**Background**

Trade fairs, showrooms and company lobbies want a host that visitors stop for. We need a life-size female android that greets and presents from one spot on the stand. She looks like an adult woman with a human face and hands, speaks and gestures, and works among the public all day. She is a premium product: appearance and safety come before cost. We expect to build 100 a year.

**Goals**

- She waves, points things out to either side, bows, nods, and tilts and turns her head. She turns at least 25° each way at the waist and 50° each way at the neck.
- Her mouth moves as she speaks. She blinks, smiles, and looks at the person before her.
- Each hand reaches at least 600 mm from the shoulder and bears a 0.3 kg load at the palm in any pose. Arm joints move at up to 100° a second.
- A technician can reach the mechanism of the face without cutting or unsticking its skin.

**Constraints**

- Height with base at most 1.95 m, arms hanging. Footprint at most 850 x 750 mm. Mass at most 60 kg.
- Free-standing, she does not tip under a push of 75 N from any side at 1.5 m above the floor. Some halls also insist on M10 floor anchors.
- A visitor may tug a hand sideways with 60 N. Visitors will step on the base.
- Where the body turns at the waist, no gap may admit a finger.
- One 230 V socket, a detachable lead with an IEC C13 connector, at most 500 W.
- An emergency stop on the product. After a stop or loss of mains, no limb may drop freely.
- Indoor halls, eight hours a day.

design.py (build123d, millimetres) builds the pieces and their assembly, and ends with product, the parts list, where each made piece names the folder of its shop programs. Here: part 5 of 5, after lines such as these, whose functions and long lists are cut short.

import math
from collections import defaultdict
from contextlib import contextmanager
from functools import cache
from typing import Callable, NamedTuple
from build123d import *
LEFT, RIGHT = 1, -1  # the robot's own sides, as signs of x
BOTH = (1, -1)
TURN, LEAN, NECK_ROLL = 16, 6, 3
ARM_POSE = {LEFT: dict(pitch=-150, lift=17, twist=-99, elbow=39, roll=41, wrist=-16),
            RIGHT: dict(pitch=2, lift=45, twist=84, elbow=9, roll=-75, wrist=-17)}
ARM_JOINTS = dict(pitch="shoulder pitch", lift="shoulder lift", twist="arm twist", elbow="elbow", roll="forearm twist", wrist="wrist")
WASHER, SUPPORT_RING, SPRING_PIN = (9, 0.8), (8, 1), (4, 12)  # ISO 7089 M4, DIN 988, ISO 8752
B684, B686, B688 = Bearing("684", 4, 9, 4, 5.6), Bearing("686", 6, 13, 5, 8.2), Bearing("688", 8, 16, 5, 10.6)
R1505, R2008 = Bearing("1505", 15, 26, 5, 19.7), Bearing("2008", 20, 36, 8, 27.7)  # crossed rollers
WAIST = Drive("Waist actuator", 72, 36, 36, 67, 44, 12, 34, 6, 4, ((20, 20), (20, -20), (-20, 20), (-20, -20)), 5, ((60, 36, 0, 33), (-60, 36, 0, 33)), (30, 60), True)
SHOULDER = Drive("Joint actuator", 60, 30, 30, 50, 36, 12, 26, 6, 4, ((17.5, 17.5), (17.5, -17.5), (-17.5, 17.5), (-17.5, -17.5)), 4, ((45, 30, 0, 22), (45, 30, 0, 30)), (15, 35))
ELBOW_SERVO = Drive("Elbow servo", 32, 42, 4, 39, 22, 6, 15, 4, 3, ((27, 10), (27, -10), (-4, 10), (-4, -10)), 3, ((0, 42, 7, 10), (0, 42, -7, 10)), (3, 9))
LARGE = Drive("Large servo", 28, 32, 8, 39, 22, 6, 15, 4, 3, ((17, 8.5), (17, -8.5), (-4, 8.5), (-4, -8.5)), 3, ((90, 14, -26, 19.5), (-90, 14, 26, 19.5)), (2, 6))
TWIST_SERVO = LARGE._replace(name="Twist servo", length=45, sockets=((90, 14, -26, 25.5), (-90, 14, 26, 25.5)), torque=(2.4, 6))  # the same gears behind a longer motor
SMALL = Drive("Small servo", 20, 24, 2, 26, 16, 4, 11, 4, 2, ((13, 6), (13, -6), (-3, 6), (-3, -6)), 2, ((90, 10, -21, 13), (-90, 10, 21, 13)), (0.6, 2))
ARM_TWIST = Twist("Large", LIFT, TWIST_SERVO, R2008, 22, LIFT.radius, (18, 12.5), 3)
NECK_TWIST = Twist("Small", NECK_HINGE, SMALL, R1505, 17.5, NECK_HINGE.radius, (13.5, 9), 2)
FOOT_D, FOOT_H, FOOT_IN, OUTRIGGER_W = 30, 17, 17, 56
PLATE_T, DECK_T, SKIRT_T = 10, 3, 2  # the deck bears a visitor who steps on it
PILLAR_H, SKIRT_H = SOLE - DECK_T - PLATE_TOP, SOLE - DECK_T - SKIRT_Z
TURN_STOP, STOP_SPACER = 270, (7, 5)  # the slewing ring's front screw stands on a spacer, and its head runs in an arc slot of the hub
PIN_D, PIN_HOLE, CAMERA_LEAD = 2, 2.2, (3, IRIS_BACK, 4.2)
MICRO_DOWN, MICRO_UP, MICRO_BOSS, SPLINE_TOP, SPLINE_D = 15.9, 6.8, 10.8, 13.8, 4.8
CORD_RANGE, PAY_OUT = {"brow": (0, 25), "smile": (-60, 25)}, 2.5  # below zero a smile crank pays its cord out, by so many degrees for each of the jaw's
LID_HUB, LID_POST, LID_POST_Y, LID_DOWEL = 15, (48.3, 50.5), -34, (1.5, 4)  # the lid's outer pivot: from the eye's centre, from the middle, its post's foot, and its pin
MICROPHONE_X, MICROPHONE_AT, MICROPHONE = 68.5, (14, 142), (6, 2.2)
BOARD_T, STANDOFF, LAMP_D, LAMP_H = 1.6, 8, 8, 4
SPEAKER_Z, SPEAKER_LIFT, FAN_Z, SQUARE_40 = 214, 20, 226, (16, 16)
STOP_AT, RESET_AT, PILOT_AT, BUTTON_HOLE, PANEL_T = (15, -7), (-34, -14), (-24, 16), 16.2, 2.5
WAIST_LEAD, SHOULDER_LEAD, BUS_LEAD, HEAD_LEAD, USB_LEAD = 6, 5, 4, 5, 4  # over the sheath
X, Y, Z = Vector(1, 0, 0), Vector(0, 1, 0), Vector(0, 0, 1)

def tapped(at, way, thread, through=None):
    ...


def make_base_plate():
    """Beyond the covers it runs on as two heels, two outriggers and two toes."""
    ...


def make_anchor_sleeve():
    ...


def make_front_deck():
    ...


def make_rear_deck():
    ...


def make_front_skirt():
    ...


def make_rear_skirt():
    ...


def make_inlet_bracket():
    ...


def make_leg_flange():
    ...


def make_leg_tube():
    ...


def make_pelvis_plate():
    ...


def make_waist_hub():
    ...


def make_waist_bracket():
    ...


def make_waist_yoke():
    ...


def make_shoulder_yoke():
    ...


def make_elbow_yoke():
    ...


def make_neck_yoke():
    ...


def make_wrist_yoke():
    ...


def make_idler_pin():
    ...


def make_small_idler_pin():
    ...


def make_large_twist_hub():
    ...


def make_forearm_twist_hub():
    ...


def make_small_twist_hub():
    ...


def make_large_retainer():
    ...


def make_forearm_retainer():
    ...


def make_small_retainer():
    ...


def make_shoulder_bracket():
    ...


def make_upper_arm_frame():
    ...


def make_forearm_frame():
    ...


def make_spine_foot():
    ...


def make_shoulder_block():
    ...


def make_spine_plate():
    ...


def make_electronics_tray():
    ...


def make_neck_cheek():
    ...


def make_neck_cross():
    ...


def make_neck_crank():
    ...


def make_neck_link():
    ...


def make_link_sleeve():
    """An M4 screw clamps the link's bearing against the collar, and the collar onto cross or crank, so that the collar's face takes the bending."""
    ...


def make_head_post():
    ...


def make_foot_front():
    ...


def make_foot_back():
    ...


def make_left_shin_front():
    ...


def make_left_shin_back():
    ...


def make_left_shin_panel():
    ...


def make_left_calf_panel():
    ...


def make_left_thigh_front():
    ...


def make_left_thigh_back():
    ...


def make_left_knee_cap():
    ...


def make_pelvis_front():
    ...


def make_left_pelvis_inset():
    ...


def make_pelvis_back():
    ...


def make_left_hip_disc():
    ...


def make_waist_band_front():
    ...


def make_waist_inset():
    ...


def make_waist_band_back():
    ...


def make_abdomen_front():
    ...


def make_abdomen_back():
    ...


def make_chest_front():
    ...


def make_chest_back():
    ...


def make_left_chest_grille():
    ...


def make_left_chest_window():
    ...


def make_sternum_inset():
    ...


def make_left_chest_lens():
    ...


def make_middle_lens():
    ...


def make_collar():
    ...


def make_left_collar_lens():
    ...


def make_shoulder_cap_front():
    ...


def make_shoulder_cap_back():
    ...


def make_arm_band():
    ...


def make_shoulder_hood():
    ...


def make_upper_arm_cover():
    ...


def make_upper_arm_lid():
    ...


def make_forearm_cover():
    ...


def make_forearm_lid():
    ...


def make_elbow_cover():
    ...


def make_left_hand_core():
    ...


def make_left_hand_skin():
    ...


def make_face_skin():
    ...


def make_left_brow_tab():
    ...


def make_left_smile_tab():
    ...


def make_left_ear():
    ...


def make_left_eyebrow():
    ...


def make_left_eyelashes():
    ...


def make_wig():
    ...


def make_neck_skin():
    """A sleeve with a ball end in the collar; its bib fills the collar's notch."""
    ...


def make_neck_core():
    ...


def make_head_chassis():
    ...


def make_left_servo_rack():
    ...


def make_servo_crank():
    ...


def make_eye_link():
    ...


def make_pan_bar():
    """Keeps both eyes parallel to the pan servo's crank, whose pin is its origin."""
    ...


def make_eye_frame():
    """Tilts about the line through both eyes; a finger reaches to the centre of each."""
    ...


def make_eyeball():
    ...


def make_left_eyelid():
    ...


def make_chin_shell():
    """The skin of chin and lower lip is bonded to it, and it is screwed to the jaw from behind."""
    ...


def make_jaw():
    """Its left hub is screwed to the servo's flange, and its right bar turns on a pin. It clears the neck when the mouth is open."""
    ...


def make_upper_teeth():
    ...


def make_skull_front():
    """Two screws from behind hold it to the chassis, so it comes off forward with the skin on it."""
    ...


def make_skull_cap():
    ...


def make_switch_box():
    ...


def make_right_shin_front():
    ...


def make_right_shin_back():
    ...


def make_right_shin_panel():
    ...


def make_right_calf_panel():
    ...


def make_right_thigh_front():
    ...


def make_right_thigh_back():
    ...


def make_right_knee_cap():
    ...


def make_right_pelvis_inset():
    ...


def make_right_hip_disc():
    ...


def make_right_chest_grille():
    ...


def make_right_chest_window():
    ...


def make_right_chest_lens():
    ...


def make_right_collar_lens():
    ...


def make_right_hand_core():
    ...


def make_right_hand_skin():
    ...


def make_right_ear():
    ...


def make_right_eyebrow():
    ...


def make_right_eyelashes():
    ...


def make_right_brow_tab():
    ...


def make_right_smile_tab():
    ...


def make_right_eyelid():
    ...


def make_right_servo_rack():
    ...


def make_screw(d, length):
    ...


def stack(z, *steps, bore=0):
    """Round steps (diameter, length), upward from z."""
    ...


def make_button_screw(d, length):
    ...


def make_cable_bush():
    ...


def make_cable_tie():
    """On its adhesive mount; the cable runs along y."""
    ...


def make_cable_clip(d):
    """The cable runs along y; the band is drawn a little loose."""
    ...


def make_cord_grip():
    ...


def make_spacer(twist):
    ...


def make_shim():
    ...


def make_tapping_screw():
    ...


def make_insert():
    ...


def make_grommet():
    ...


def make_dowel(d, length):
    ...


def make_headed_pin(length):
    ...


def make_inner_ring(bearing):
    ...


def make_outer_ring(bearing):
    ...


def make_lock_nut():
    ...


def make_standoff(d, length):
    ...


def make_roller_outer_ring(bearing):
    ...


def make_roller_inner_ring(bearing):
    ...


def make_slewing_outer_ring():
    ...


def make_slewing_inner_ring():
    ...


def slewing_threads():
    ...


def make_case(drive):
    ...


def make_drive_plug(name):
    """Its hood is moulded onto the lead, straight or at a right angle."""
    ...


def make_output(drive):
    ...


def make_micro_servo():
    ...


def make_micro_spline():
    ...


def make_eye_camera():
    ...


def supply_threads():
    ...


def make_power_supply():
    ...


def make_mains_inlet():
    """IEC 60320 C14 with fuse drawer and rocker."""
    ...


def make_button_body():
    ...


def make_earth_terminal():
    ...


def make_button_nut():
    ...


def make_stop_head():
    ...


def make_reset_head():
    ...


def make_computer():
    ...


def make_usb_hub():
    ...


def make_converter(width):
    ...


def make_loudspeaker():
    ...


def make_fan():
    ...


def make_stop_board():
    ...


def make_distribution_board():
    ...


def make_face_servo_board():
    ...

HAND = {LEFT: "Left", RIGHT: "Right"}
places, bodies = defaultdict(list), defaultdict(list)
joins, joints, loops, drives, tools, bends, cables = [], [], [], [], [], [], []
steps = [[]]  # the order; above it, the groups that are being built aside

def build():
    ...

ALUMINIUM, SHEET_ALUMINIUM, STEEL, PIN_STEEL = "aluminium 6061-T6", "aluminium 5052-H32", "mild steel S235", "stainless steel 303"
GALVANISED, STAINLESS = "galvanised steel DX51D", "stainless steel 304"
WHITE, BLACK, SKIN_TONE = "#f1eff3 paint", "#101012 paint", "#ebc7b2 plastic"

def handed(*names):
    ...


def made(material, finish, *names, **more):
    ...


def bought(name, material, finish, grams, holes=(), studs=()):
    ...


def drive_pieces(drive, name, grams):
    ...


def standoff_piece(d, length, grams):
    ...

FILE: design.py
def piece_list():
    micro = "micro servo 23 x 12 x 27, 6 V, metal gears, potentiometer, 0.2 N m rated, 0.6 N m peak"
    slewing = "crossed roller slewing ring RU66, 35 x 95 x 15, static 22 kN"
    stop = "latching emergency stop switch for a 16 mm hole, 24 mm mushroom, 2 NC, 24 V 3 A"
    reset = "push button for a 16 mm hole, momentary, 1 NO, 24 V 3 A"
    return {
        **made(STEEL, "#38383e paint", "Base plate", "Anchor sleeve", "Front deck", "Rear deck", "Front skirt", "Rear skirt", "Leg tube", "Leg flange"),
        **made(ALUMINIUM, "black anodised aluminium", "Pelvis plate", "Waist hub", "Waist bracket", "Waist yoke", "Spine foot", "Shoulder block", "Shoulder bracket",
               "Shoulder yoke", "Upper arm frame", "Elbow yoke", "Forearm frame", "Wrist yoke", "Large twist hub", "Forearm twist hub", "Small twist hub",
               "Neck cheek", "Neck cross", "Neck yoke", "Neck crank", "Neck link", "Head post"),
        **made(SHEET_ALUMINIUM, "black anodised aluminium", "Spine plate", "Electronics tray"),
        **made(PIN_STEEL, "stainless steel", "Idler pin", "Small idler pin", "Link sleeve"),
        **made(STAINLESS, "stainless steel", "Large retainer", "Forearm retainer", "Small retainer"),
        **made(GALVANISED, "zinc steel", "Inlet bracket"),
        **made("PA12", WHITE, "Pelvis front", "Pelvis back", "Waist band front", "Waist band back", "Abdomen front", "Abdomen back", "Chest front", "Chest back",
               *handed("thigh front", "thigh back"), "Arm band", "Upper arm cover", "Upper arm lid", "Forearm cover", "Forearm lid", inside=BLACK),
        **made("PA12", WHITE, "Switch box", "Foot front", "Foot back", *handed("shin front", "shin back")),
        **made("PA12", BLACK, *handed("shin panel", "calf panel", "knee cap", "hip disc", "pelvis inset", "chest grille"), "Waist inset", "Sternum inset", "Collar",
               "Shoulder cap front", "Shoulder cap back", "Shoulder hood", "Elbow cover"),
        **made("PA12", "#4a4a4e plastic", "Neck core", "Head chassis", "Skull front", "Eye frame", "Eye link", "Pan bar", *handed("servo rack")),
        **made("PA12", SKIN_TONE, "Chin shell", *handed("hand core")),
        **made("PA12", "white plastic", "Jaw"),
        **made("PA12", "#ebc7b2 paint", "Skull cap", *handed("eyelid")),
        **made("resin", "white plastic", "Eyeball", "Upper teeth"),
        **made("resin", "#cdc3c4 plastic", *handed("chest window")),
        **made("resin", "#86defc plastic", "Middle lens", *handed("chest lens", "collar lens")),
        **made("silicone", SKIN_TONE, "Face skin", "Neck skin", *handed("ear", "hand skin")),
        **made("FR4", "green plastic", "Stop board", "Distribution board", "Face servo board"),
        **drive_pieces(WAIST, "joint actuator 72 x 67, 24 V 150 W brushless, planetary 64 to 1, power-off brake, crossed roller output, absolute encoder, CAN driver", 880),
        **drive_pieces(SHOULDER, "joint actuator 60 x 50, 24 V 80 W brushless, planetary 48 to 1, crossed roller output, absolute encoder, CAN driver", 480),
        **drive_pieces(ELBOW_SERVO, "bus servo 58 x 32 x 39, 12 V brushless, steel gears 270 to 1, 12-bit magnetic encoder, RS-485", 160),
        **drive_pieces(LARGE, "bus servo 46 x 28 x 39, 12 V brushless, steel gears 345 to 1, 12-bit magnetic encoder, RS-485", 110),
        **drive_pieces(TWIST_SERVO, "bus servo 46 x 28 x 45, 12 V brushless, steel gears 345 to 1, 12-bit magnetic encoder, RS-485", 128),
        **drive_pieces(SMALL, "bus servo 34 x 20 x 26, 12 V coreless, steel gears 350 to 1, 12-bit magnetic encoder, RS-485", 45),
        "Micro servo case": bought(micro, "aluminium", "black plastic", 19),
        "Micro servo output": bought(micro, "steel", "steel", 1, [tapped((0, 0, SPLINE_TOP), -Z, 2, 6)]),
        "Servo crank": bought("aluminium servo arm, 21 teeth, 16 mm", "aluminium", "black anodised aluminium", 1.1),
        "Slewing ring outer": bought(slewing, "bearing steel", "ground steel", 371),
        "Slewing ring inner": bought(slewing, "bearing steel", "ground steel", 249, slewing_threads()),
        **{f"Bearing {b.name} {ring_} ring": {"bought": f"BEARING {b.name}"} for b in (B684, B686, B688) for ring_ in ("inner", "outer")},
        **{f"Bearing {b.name} {ring_} ring": bought(f"crossed roller bearing {b.bore} x {b.outside} x {b.width}, static {rating}", "bearing steel", "ground steel", share * grams)
           for b, rating, grams in ((R1505, "1.1 kN and 11 N m", 11), (R2008, "3.1 kN and 43 N m", 40)) for ring_, share in (("inner", 0.4), ("outer", 0.6))},
        "Large spacer": bought("bearing spacer 20 x 24 x 5.5", "steel", "ground steel", 5.8),
        "Small spacer": bought("bearing spacer 15 x 19 x 4.5", "steel", "ground steel", 3.7),
        "Stop spacer": bought("steel spacer 4.3 x 7 x 5, for M4", "steel", "blackened steel", 0.9),
        **{name: {"bought": name.replace("Screw", "ISO4762") + " with thread lock", "finish": "blackened steel"} for name in places if name.startswith("Screw")},
        "Deck screw": {"bought": "ISO7380 M5x10", "finish": "blackened steel"},
        "Earth screw": {"bought": "ISO7380 M4x10"},
        "Shim": bought("shim washer DIN 988 4 x 8 x 0.5", "steel", "steel", 0.15),
        "Support ring": bought("hardened support ring DIN 988 S 4 x 8 x 1", "spring steel", "blackened steel", 0.3),
        "Cable bush": bought("cable bush for a 16 mm hole", "rubber", "black rubber", 0.8),
        "Cable tie": bought("cable tie 2.5 mm on a self-adhesive mount 10 x 10", "pa6", "black plastic", 0.6),
        **{f"Cable clip {d} mm": bought(f"nylon P-clip for a {d} mm cable, M3", "pa6", "black plastic", 0.3) for d in (BUS_LEAD, HEAD_LEAD, WAIST_LEAD)},
        "Cord grip": bought("slit snap-in strain relief bush for a 4 mm cable in a 6 mm hole", "rubber", "black rubber", 0.2),
        "Actuator plug": bought("keyed latching plug, XT30 2+2 pattern, 15 A, for supply and CAN", "pa6", "black plastic", 2.5),
        "Servo plug": bought("keyed latching plug, 4 poles, 5 A, for supply and RS-485", "pa6", "black plastic", 0.8),
        "Tapping screw": {"bought": "TAPPING 2.2x7"},
        "Insert": {"bought": "INSERT M3x6"},
        "Lock nut": {"bought": "ISO10511 M4"},
        "Washer": {"bought": "ISO7089 M4"},
        "Spring pin": bought("slotted spring pin ISO 8752 4 x 12", "spring steel", "blackened steel", 0.7),
        "Eye pin": {"bought": "ISO2338 2x16"},
        "Lid pin": {"bought": "ISO2338 1.5x4"},
        "Pivot pin": bought("plain headed pin 2 x 10, smooth shank", "steel", "steel", 0.3),
        **{f"Headed pin 2x{n}": bought(f"headed hinge pin 2 x {n}, smooth under the head and knurled at the tip", "steel", "steel", 0.3) for n in (6, 10)},
        **{name: bought(f"patch of mesh-reinforced silicone sheet 8 x 0.4, for the {name.lower()}", "silicone", "white plastic", 0.02) for name in handed("brow tab", "smile tab")},
        "USB hub": bought("USB hub module 20 x 22 x 7, 5 V 0.5 W, with sockets for two cameras and two microphones", "abs", "black plastic", 5),
        "Pillar": standoff_piece(5, PILLAR_H, 22),
        "Standoff M3x8": standoff_piece(3, STANDOFF, 1.7),
        "Standoff M3x20": standoff_piece(3, SPEAKER_LIFT, 4.4),
        "Rubber foot": bought("rubber foot with stud 30 x 17, M6 x 10, 40 kg", "rubber", "black rubber", 24, studs=[(6, FOOT_H, FOOT_H + PLATE_T)]),
        "Power supply": bought("enclosed power supply 24 V 600 W, 25 A, 225 x 124 x 41", "aluminium", "aluminium", 950, supply_threads()),
        "Mains inlet": bought("snap-in mains entry module: IEC C14 inlet, T6.3 A fuse and two-pole switch, 250 V", "pa6", "black plastic", 28),
        "Grommet": bought("cable grommet 20 x 17 for 3 mm sheet", "rubber", "black rubber", 1.2),
        "Earth terminal": bought("ring terminal M4, 1.5 mm2", "copper", "tin", 0.8),
        "Stop button body": bought(stop, "pa6", "black plastic", 10, studs=[(16, 0, -10)]),
        "Stop button head": bought(stop, "pa6", "red plastic", 6),
        "Reset button body": bought(reset, "pa6", "black plastic", 9, studs=[(16, 0, -10)]),
        "Reset button head": bought(reset, "pa6", "black plastic", 2),
        "Button nut": bought("panel nut M16 x 1", "pa6", "grey plastic", 1, [tapped((0, 0, -PANEL_T), -Z, 16, 4)]),
        "Pilot lamp": bought("pilot lamp 8 mm, green LED with resistor, 24 V 0.2 W", "pc", "#3c5a4c plastic", 1),
        "Lamp": bought("LED lamp 8 mm, blue, with resistor, 24 V 0.1 W", "pc", "#86defc plastic", 1),
        "Computer": bought("single-board computer 5 V 12 W in a finned case, with real-time CAN and RS-485 controller, radio and 3 W audio amplifier", "aluminium", "aluminium", 190),
        "Converter 12 V": bought("potted DC-DC converter 24 V to 12 V 20 A", "aluminium", "aluminium", 230),
        "Converter 6 V": bought("potted DC-DC converter 24 V to 6 V 8 A", "aluminium", "aluminium", 80),
        "Converter 5 V": bought("potted DC-DC converter 24 V to 5 V 5 A", "aluminium", "aluminium", 80),
        "Loudspeaker": bought("voice loudspeaker in a 40 mm square frame, 4 ohm 3 W", "steel", "black plastic", 35),
        "Fan": bought("axial fan 40 x 40 x 10, 24 V 1.2 W, 11 m3/h", "pbt", "black plastic", 17),
        "Microphone": bought("electret microphone 6 x 2.2", "aluminium", "black plastic", 0.2),
        "Eye camera": bought("USB eye camera 12 mm with iris lens, 5 V 0.5 W", "acrylic", "#24160f plastic", 1.5),
        "Wig": bought("wig of black synthetic hair, parted in the middle and tied in a bun", "fabric", "#141112 plastic", 140),
        **{name: bought(f"synthetic hair for the {name.lower()}", "fabric", "#6b544a plastic", 0.1) for name in handed("eyebrow")},
        **{name: bought(f"synthetic hair for the {name.lower()}", "fabric", "#141112 plastic", 0.1) for name in handed("eyelashes")},
    }


def gesture(seconds, left, right, **others):
    arms = {f"{HAND[side].lower()} {joint}": angle - ARM_POSE[side][key] for side, angles in zip(BOTH, (left, right)) for (key, joint), angle in zip(ARM_JOINTS.items(), angles)}
    return {"move": {**arms, **{name.replace("_", " "): angle for name, angle in others.items()}}, "seconds": seconds}


def speaking(jaw):
    return {"jaw": jaw, **dict.fromkeys(("left_smile", "right_smile"), -PAY_OUT * jaw)}


def copies(name, piece):
    return [at * piece for at in places[name]]


if __name__ == "__main__":
    build()
    assembly = Compound(children=[
        *copies("Base plate", make_base_plate()),  # Base plate
        *copies("Anchor sleeve", make_anchor_sleeve()),  # Anchor sleeve
        *copies("Rubber foot", stack(0, (FOOT_D, FOOT_H), (6, PLATE_T))),  # Rubber foot
        *copies("Power supply", make_power_supply()),  # Power supply
        *copies("Screw M4x14", make_screw(4, 14)),  # Screw M4x14
        *copies("Standoff M3x8", make_standoff(3, 8)),  # Standoff M3x8
        *copies("Stop board", make_stop_board()),  # Stop board
        *copies("Screw M3x6", make_screw(3, 6)),  # Screw M3x6
        *copies("Earth terminal", make_earth_terminal()),  # Earth terminal
        *copies("Screw M4x8", make_screw(4, 8)),  # Screw M4x8
        *copies("Inlet bracket", make_inlet_bracket()),  # Inlet bracket
        *copies("Cable tie", make_cable_tie()),  # Cable tie
        *copies("Pillar", make_standoff(5, PILLAR_H)),  # Pillar
        *copies("Leg tube", make_leg_tube()),  # Leg tube
        *copies("Leg flange", make_leg_flange()),  # Leg flange
        *copies("Cable bush", make_cable_bush()),  # Cable bush
        *copies("Screw M8x16", make_screw(8, 16)),  # Screw M8x16

        *copies("Pelvis plate", make_pelvis_plate()),  # Pelvis plate
        *copies("Shim", make_shim()),  # Shim
        *copies("Joint actuator case", make_case(SHOULDER)),  # Joint actuator case
        *copies("Joint actuator output", make_output(SHOULDER)),  # Joint actuator output
        *copies("Actuator plug", make_drive_plug("Actuator plug")),  # Actuator plug
        *copies("Servo plug", make_drive_plug("Servo plug")),  # Servo plug
        *copies("Cable clip 4 mm", make_cable_clip(4)),  # Cable clip 4 mm
        *copies("Cable clip 5 mm", make_cable_clip(5)),  # Cable clip 5 mm
        *copies("Cable clip 6 mm", make_cable_clip(6)),  # Cable clip 6 mm
        *copies("Screw M4x10", make_screw(4, 10)),  # Screw M4x10
        *copies("Slewing ring outer", make_slewing_outer_ring()),  # Slewing ring outer
        *copies("Slewing ring inner", make_slewing_inner_ring()),  # Slewing ring inner
        *copies("Screw M4x20", make_screw(4, 20)),  # Screw M4x20
        *copies("Stop spacer", stack(0, STOP_SPACER, bore=4.3)),  # Stop spacer
        *copies("Screw M4x25", make_screw(4, 25)),  # Screw M4x25
        *copies("Waist hub", make_waist_hub()),  # Waist hub
        *copies("Screw M4x30", make_screw(4, 30)),  # Screw M4x30
        *copies("Screw M4x16", make_screw(4, 16)),  # Screw M4x16
        *copies("Waist bracket", make_waist_bracket()),  # Waist bracket
        *copies("Screw M5x16", make_screw(5, 16)),  # Screw M5x16
        *copies("Waist actuator case", make_case(WAIST)),  # Waist actuator case
        *copies("Waist actuator output", make_output(WAIST)),  # Waist actuator output
        *copies("Screw M5x10", make_screw(5, 10)),  # Screw M5x10
        *copies("Waist yoke", make_waist_yoke()),  # Waist yoke
        *copies("Lock nut", make_lock_nut()),  # Lock nut
        *copies("Screw M4x12", make_screw(4, 12)),  # Screw M4x12
        *copies("Bearing 688 inner ring", make_inner_ring(B688)),  # Bearing 688 inner ring
        *copies("Bearing 688 outer ring", make_outer_ring(B688)),  # Bearing 688 outer ring
        *copies("Idler pin", make_idler_pin()),  # Idler pin
        *copies("Screw M5x6", make_screw(5, 6)),  # Screw M5x6
        *copies("Spine foot", make_spine_foot()),  # Spine foot
        *copies("Spine plate", make_spine_plate()),  # Spine plate
        *copies("Spring pin", stack(-SPRING_PIN[1], SPRING_PIN, bore=2.4)),  # Spring pin
        *copies("Grommet", make_grommet()),  # Grommet
        *copies("Converter 6 V", make_converter(32)),  # Converter 6 V
        *copies("Screw M3x5", make_screw(3, 5)),  # Screw M3x5
        *copies("Converter 5 V", make_converter(32)),  # Converter 5 V
        *copies("Shoulder block", make_shoulder_block()),  # Shoulder block
        *copies("Neck cheek", make_neck_cheek()),  # Neck cheek
        *copies("Large servo case", make_case(LARGE)),  # Large servo case
        *copies("Large servo output", make_output(LARGE)),  # Large servo output
        *copies("Screw M3x12", make_screw(3, 12)),  # Screw M3x12
        *copies("Neck crank", make_neck_crank()),  # Neck crank
        *copies("Neck cross", make_neck_cross()),  # Neck cross
        *copies("Neck yoke", make_neck_yoke()),  # Neck yoke
        *copies("Small servo case", make_case(SMALL)),  # Small servo case
        *copies("Small servo output", make_output(SMALL)),  # Small servo output
        *copies("Bearing 1505 inner ring", make_roller_inner_ring(R1505)),  # Bearing 1505 inner ring
        *copies("Bearing 1505 outer ring", make_roller_outer_ring(R1505)),  # Bearing 1505 outer ring
        *copies("Small retainer", make_small_retainer()),  # Small retainer
        *copies("Small spacer", make_spacer(NECK_TWIST)),  # Small spacer
        *copies("Head post", make_head_post()),  # Head post
        *copies("Small twist hub", make_small_twist_hub()),  # Small twist hub
        *copies("Screw M2x8", make_screw(2, 8)),  # Screw M2x8
        *copies("Screw M3x10", make_screw(3, 10)),  # Screw M3x10
        *copies("Screw M2.5x4", make_screw(2.5, 4)),  # Screw M2.5x4
        *copies("Neck link", make_neck_link()),  # Neck link
        *copies("Bearing 686 inner ring", make_inner_ring(B686)),  # Bearing 686 inner ring
        *copies("Bearing 686 outer ring", make_outer_ring(B686)),  # Bearing 686 outer ring
        *copies("Link sleeve", make_link_sleeve()),  # Link sleeve
        *copies("Support ring", stack(0, SUPPORT_RING, bore=4.1)),  # Support ring
        *copies("Bearing 684 inner ring", make_inner_ring(B684)),  # Bearing 684 inner ring
        *copies("Bearing 684 outer ring", make_outer_ring(B684)),  # Bearing 684 outer ring
        *copies("Small idler pin", make_small_idler_pin()),  # Small idler pin
        *copies("Electronics tray", make_electronics_tray()),  # Electronics tray
        *copies("Converter 12 V", make_converter(74)),  # Converter 12 V
        *copies("Distribution board", make_distribution_board()),  # Distribution board
        *copies("Fan", make_fan()),  # Fan
        *copies("Screw M3x14", make_screw(3, 14)),  # Screw M3x14
        *copies("Computer", make_computer()),  # Computer
        *copies("Standoff M3x20", make_standoff(3, 20)),  # Standoff M3x20
        *copies("Loudspeaker", make_loudspeaker()),  # Loudspeaker
        *copies("Shoulder bracket", make_shoulder_bracket()),  # Shoulder bracket
        *copies("Shoulder hood", make_shoulder_hood()),  # Shoulder hood
        *copies("Screw M3x8", make_screw(3, 8)),  # Screw M3x8
        *copies("Shoulder yoke", make_shoulder_yoke()),  # Shoulder yoke
        *copies("Twist servo case", make_case(TWIST_SERVO)),  # Twist servo case
        *copies("Twist servo output", make_output(TWIST_SERVO)),  # Twist servo output
        *copies("Bearing 2008 inner ring", make_roller_inner_ring(R2008)),  # Bearing 2008 inner ring
        *copies("Bearing 2008 outer ring", make_roller_outer_ring(R2008)),  # Bearing 2008 outer ring
        *copies("Large retainer", make_large_retainer()),  # Large retainer
        *copies("Large spacer", make_spacer(ARM_TWIST)),  # Large spacer
        *copies("Large twist hub", make_large_twist_hub()),  # Large twist hub
        *copies("Arm band", make_arm_band()),  # Arm band
        *copies("Upper arm frame", make_upper_arm_frame()),  # Upper arm frame
        *copies("Screw M3x30", make_screw(3, 30)),  # Screw M3x30
        *copies("Elbow servo case", make_case(ELBOW_SERVO)),  # Elbow servo case
        *copies("Elbow servo output", make_output(ELBOW_SERVO)),  # Elbow servo output
        *copies("Forearm twist hub", make_forearm_twist_hub()),  # Forearm twist hub
        *copies("Forearm retainer", make_forearm_retainer()),  # Forearm retainer
        *copies("Cord grip", make_cord_grip()),  # Cord grip
        *copies("Elbow yoke", make_elbow_yoke()),  # Elbow yoke
        *copies("Elbow cover", make_elbow_cover()),  # Elbow cover
        *copies("Forearm frame", make_forearm_frame()),  # Forearm frame
        *copies("Screw M2x20", make_screw(2, 20)),  # Screw M2x20
        *copies("Screw M2x25", make_screw(2, 25)),  # Screw M2x25
        *copies("Screw M2x5", make_screw(2, 5)),  # Screw M2x5
        *copies("Wrist yoke", make_wrist_yoke()),  # Wrist yoke
        *copies("Left hand core", make_left_hand_core()),  # Left hand core
        *copies("Left hand skin", make_left_hand_skin()),  # Left hand skin
        *copies("Upper arm cover", make_upper_arm_cover()),  # Upper arm cover
        *copies("Insert", make_insert()),  # Insert
        *copies("Upper arm lid", make_upper_arm_lid()),  # Upper arm lid
        *copies("Screw M3x16", make_screw(3, 16)),  # Screw M3x16
        *copies("Forearm cover", make_forearm_cover()),  # Forearm cover
        *copies("Forearm lid", make_forearm_lid()),  # Forearm lid
        *copies("Screw M4x5", make_screw(4, 5)),  # Screw M4x5
        *copies("Shoulder cap front", make_shoulder_cap_front()),  # Shoulder cap front
        *copies("Shoulder cap back", make_shoulder_cap_back()),  # Shoulder cap back
        *copies("Right hand core", make_right_hand_core()),  # Right hand core
        *copies("Right hand skin", make_right_hand_skin()),  # Right hand skin
        *copies("Foot back", make_foot_back()),  # Foot back
        *copies("Foot front", make_foot_front()),  # Foot front
        *copies("Left shin back", make_left_shin_back()),  # Left shin back
        *copies("Left shin front", make_left_shin_front()),  # Left shin front
        *copies("Left shin panel", make_left_shin_panel()),  # Left shin panel
        *copies("Left calf panel", make_left_calf_panel()),  # Left calf panel
        *copies("Left thigh back", make_left_thigh_back()),  # Left thigh back
        *copies("Left thigh front", make_left_thigh_front()),  # Left thigh front
        *copies("Left knee cap", make_left_knee_cap()),  # Left knee cap
        *copies("Right shin back", make_right_shin_back()),  # Right shin back
        *copies("Right shin front", make_right_shin_front()),  # Right shin front
        *copies("Right shin panel", make_right_shin_panel()),  # Right shin panel
        *copies("Right calf panel", make_right_calf_panel()),  # Right calf panel
        *copies("Right thigh back", make_right_thigh_back()),  # Right thigh back
        *copies("Right thigh front", make_right_thigh_front()),  # Right thigh front
        *copies("Right knee cap", make_right_knee_cap()),  # Right knee cap
        *copies("Pelvis front", make_pelvis_front()),  # Pelvis front
        *copies("Pelvis back", make_pelvis_back()),  # Pelvis back
        *copies("Left hip disc", make_left_hip_disc()),  # Left hip disc
        *copies("Left pelvis inset", make_left_pelvis_inset()),  # Left pelvis inset
        *copies("Right hip disc", make_right_hip_disc()),  # Right hip disc
        *copies("Right pelvis inset", make_right_pelvis_inset()),  # Right pelvis inset
        *copies("Waist band back", make_waist_band_back()),  # Waist band back
        *copies("Waist band front", make_waist_band_front()),  # Waist band front
        *copies("Abdomen back", make_abdomen_back()),  # Abdomen back
        *copies("Abdomen front", make_abdomen_front()),  # Abdomen front
        *copies("Waist inset", make_waist_inset()),  # Waist inset
        *copies("Chest front", make_chest_front()),  # Chest front
        *copies("Lamp", stack(0, (LAMP_D, LAMP_H))),  # Lamp
        *copies("Sternum inset", make_sternum_inset()),  # Sternum inset
        *copies("Middle lens", make_middle_lens()),  # Middle lens
        *copies("Left chest window", make_left_chest_window()),  # Left chest window
        *copies("Left chest grille", make_left_chest_grille()),  # Left chest grille
        *copies("Left chest lens", make_left_chest_lens()),  # Left chest lens
        *copies("Right chest window", make_right_chest_window()),  # Right chest window
        *copies("Right chest grille", make_right_chest_grille()),  # Right chest grille
        *copies("Right chest lens", make_right_chest_lens()),  # Right chest lens
        *copies("Chest back", make_chest_back()),  # Chest back
        *copies("Neck core", make_neck_core()),  # Neck core
        *copies("Neck skin", make_neck_skin()),  # Neck skin
        *copies("Collar", make_collar()),  # Collar
        *copies("Left collar lens", make_left_collar_lens()),  # Left collar lens
        *copies("Right collar lens", make_right_collar_lens()),  # Right collar lens
        *copies("Head chassis", make_head_chassis()),  # Head chassis
        *copies("Micro servo case", make_micro_servo()),  # Micro servo case
        *copies("Micro servo output", make_micro_spline()),  # Micro servo output
        *copies("Tapping screw", make_tapping_screw()),  # Tapping screw
        *copies("Servo crank", make_servo_crank()),  # Servo crank
        *copies("Jaw", make_jaw()),  # Jaw
        *copies("Chin shell", make_chin_shell()),  # Chin shell
        *copies("Headed pin 2x6", make_headed_pin(6)),  # Headed pin 2x6
        *copies("Headed pin 2x10", make_headed_pin(10)),  # Headed pin 2x10
        *copies("Upper teeth", make_upper_teeth()),  # Upper teeth
        *copies("Washer", stack(0, WASHER, bore=4.3)),  # Washer
        *copies("Eye frame", make_eye_frame()),  # Eye frame
        *copies("Eyeball", make_eyeball()),  # Eyeball
        *copies("Eye pin", make_dowel(PIN_D, 16)),  # Eye pin
        *copies("Eye camera", make_eye_camera()),  # Eye camera
        *copies("Pan bar", make_pan_bar()),  # Pan bar
        *copies("Eye link", make_eye_link()),  # Eye link
        *copies("Left eyelid", make_left_eyelid()),  # Left eyelid
        *copies("Pivot pin", make_headed_pin(10)),  # Pivot pin
        *copies("Lid pin", make_dowel(*LID_DOWEL)),  # Lid pin
        *copies("Left servo rack", make_left_servo_rack()),  # Left servo rack
        *copies("Right eyelid", make_right_eyelid()),  # Right eyelid
        *copies("Right servo rack", make_right_servo_rack()),  # Right servo rack
        *copies("Face servo board", make_face_servo_board()),  # Face servo board
        *copies("USB hub", make_usb_hub()),  # USB hub
        *copies("Skull front", make_skull_front()),  # Skull front
        *copies("Skull cap", make_skull_cap()),  # Skull cap
        *copies("Face skin", make_face_skin()),  # Face skin
        *copies("Left brow tab", make_left_brow_tab()),  # Left brow tab
        *copies("Right brow tab", make_right_brow_tab()),  # Right brow tab
        *copies("Left smile tab", make_left_smile_tab()),  # Left smile tab
        *copies("Right smile tab", make_right_smile_tab()),  # Right smile tab
        *copies("Microphone", stack(0, MICROPHONE)),  # Microphone
        *copies("Left ear", make_left_ear()),  # Left ear
        *copies("Left eyebrow", make_left_eyebrow()),  # Left eyebrow
        *copies("Left eyelashes", make_left_eyelashes()),  # Left eyelashes
        *copies("Right ear", make_right_ear()),  # Right ear
        *copies("Right eyebrow", make_right_eyebrow()),  # Right eyebrow
        *copies("Right eyelashes", make_right_eyelashes()),  # Right eyelashes
        *copies("Wig", make_wig()),  # Wig
        *copies("Rear deck", make_rear_deck()),  # Rear deck
        *copies("Rear skirt", make_rear_skirt()),  # Rear skirt
        *copies("Earth screw", make_button_screw(4, 10)),  # Earth screw
        *copies("Mains inlet", make_mains_inlet()),  # Mains inlet
        *copies("Switch box", make_switch_box()),  # Switch box
        *copies("Stop button body", make_button_body()),  # Stop button body
        *copies("Stop button head", make_stop_head()),  # Stop button head
        *copies("Button nut", make_button_nut()),  # Button nut
        *copies("Reset button body", make_button_body()),  # Reset button body
        *copies("Reset button head", make_reset_head()),  # Reset button head
        *copies("Pilot lamp", stack(0, (LAMP_D, LAMP_H))),  # Pilot lamp
        *copies("Deck screw", make_button_screw(5, 10)),  # Deck screw
        *copies("Front deck", make_front_deck()),  # Front deck
        *copies("Front skirt", make_front_skirt()),  # Front skirt
    ])

    product = {
        "name": "Female exhibition android, humanoid robot",
        "yearly": 100,
        "pieces": piece_list(),
        "bodies": bodies,
        "joins": joins,
        "joints": joints,
        "loops": loops,
        "drives": drives,
        "tools": tools,
        "bends": bends,
        # Rails
        #   230 V      inlet with two-pole switch and T6.3 A fuse -> supply ("live", "neutral")
        #   earth      inlet -> base plate ("earth") -> supply and both covers, each from a stud of its own ("supply earth", "rear earth", "front earth")
        #   24 V 25 A  supply -> stop board ("supply plus", "supply minus")
        #   24 V 20 A  motor rail: fuse F1 and relays K1 and K2 in series, each held through its own pole of the stop button ("stop"). Reset ("reset") picks up K2 and
        #              charges the rail through 3.3 ohm; K1 closes once it is up. It lights "pilot" and runs up the right leg ("motor plus", "motor minus", 2.5 mm2).
        #              Both relays also drop when the supply falls to about 15 V. The leads in the legs are threaded down by their ferrules, into the stop board's spring terminals
        #   24 V 3 A   logic rail: fuse F2, up the left leg ("logic"); it stays on after a stop, and feeds "fan", "lamp 1" to "lamp 5" and the 5 V converter.
        #              A third core shows the computer a welded relay, and it then enables no drive
        #   12 V 20 A and 6 V 8 A from converters on the motor rail ("12 V", "6 V"), fused at 10 A and 3 A; 5 V 5 A from the converter on the logic rail ("5 V")
        # Drives; each has its driver and absolute encoder or potentiometer inside. Lean and bow have spring-applied brakes (0.6 N m at the motor, 38 N m at the joint),
        # which their drivers lift from the motor rail. At a stop or mains loss these close, and K2 drops 1 ohm across the motor rail, and through a diode across the 12 V rail:
        # the other actuators and bus servos brake themselves through their drivers' diodes, and a raised arm sinks at under 60 degrees a second
        #   24 V, CAN     15 A fuse, 1.5 mm2: "waist bow" -> "waist lean" -> "waist turn", together 13 A at peak torque and working speed
        #                 10 A fuse, 1 mm2: on each side "shoulder pitch" -> "shoulder lift"
        #   12 V, RS-485  5 A fuse, 0.5 mm2: "neck pitch" -> "neck roll" -> "neck yaw" -> "jaw"; on each side "arm twist" -> "elbow" -> "forearm twist" -> "wrist"
        #   6 V, I2C      7.5 A fuse, 0.75 mm2: "head" -> face servo board (PCA9685)
        #                 1.1 A resetting fuse, 0.14 mm2: each of "eye pan", "eye tilt" and on each side "lid", "brow", "smile"
        # Computer: 5 V and the buses through "computer"; "speaker"; "USB" to the hub in the head, for cameras ("eye") and microphones ("ear")
        "cables": cables,
        "order": steps[0],
        "show": [gesture(0.8, (-150, 35, -99, 10, 41, 15), (-10, 30, 40, 30, -30, 0), neck_yaw=20, eye_pan=20, left_brow=20, right_brow=20, **speaking(12)),
                 gesture(0.8, (-150, 20, -99, 50, 41, -20), (-25, 20, 20, 60, 30, 10), neck_yaw=0, eye_pan=-20, left_smile=20, right_smile=20, jaw=0, waist_lean=-4),
                 gesture(1.6, (-30, 15, -10, 80, 70, 10), (-40, 35, 45, 45, 85, -20), waist_turn=-33, waist_lean=-10, neck_yaw=-35, neck_roll=-8, eye_tilt=-8, **speaking(6)),
                 gesture(1.2, (-15, 12, -25, 70, 0, 15), (-15, 12, -25, 70, 0, 15), waist_turn=-TURN, waist_lean=-LEAN, waist_bow=9, neck_yaw=0, neck_roll=-NECK_ROLL, neck_pitch=18,
                         eye_pan=0, eye_tilt=10, left_lid=50, right_lid=50, **speaking(0)),
                 gesture(1.8, ARM_POSE[LEFT].values(), ARM_POSE[RIGHT].values(), waist_turn=0, waist_lean=0, waist_bow=0, neck_roll=0, neck_pitch=0, eye_tilt=0,
                         left_lid=0, right_lid=0, left_brow=0, right_brow=0, left_smile=0, right_smile=0)],
        "spec": {"grams": 45000, "volts": 230, "watts": 500},
    }
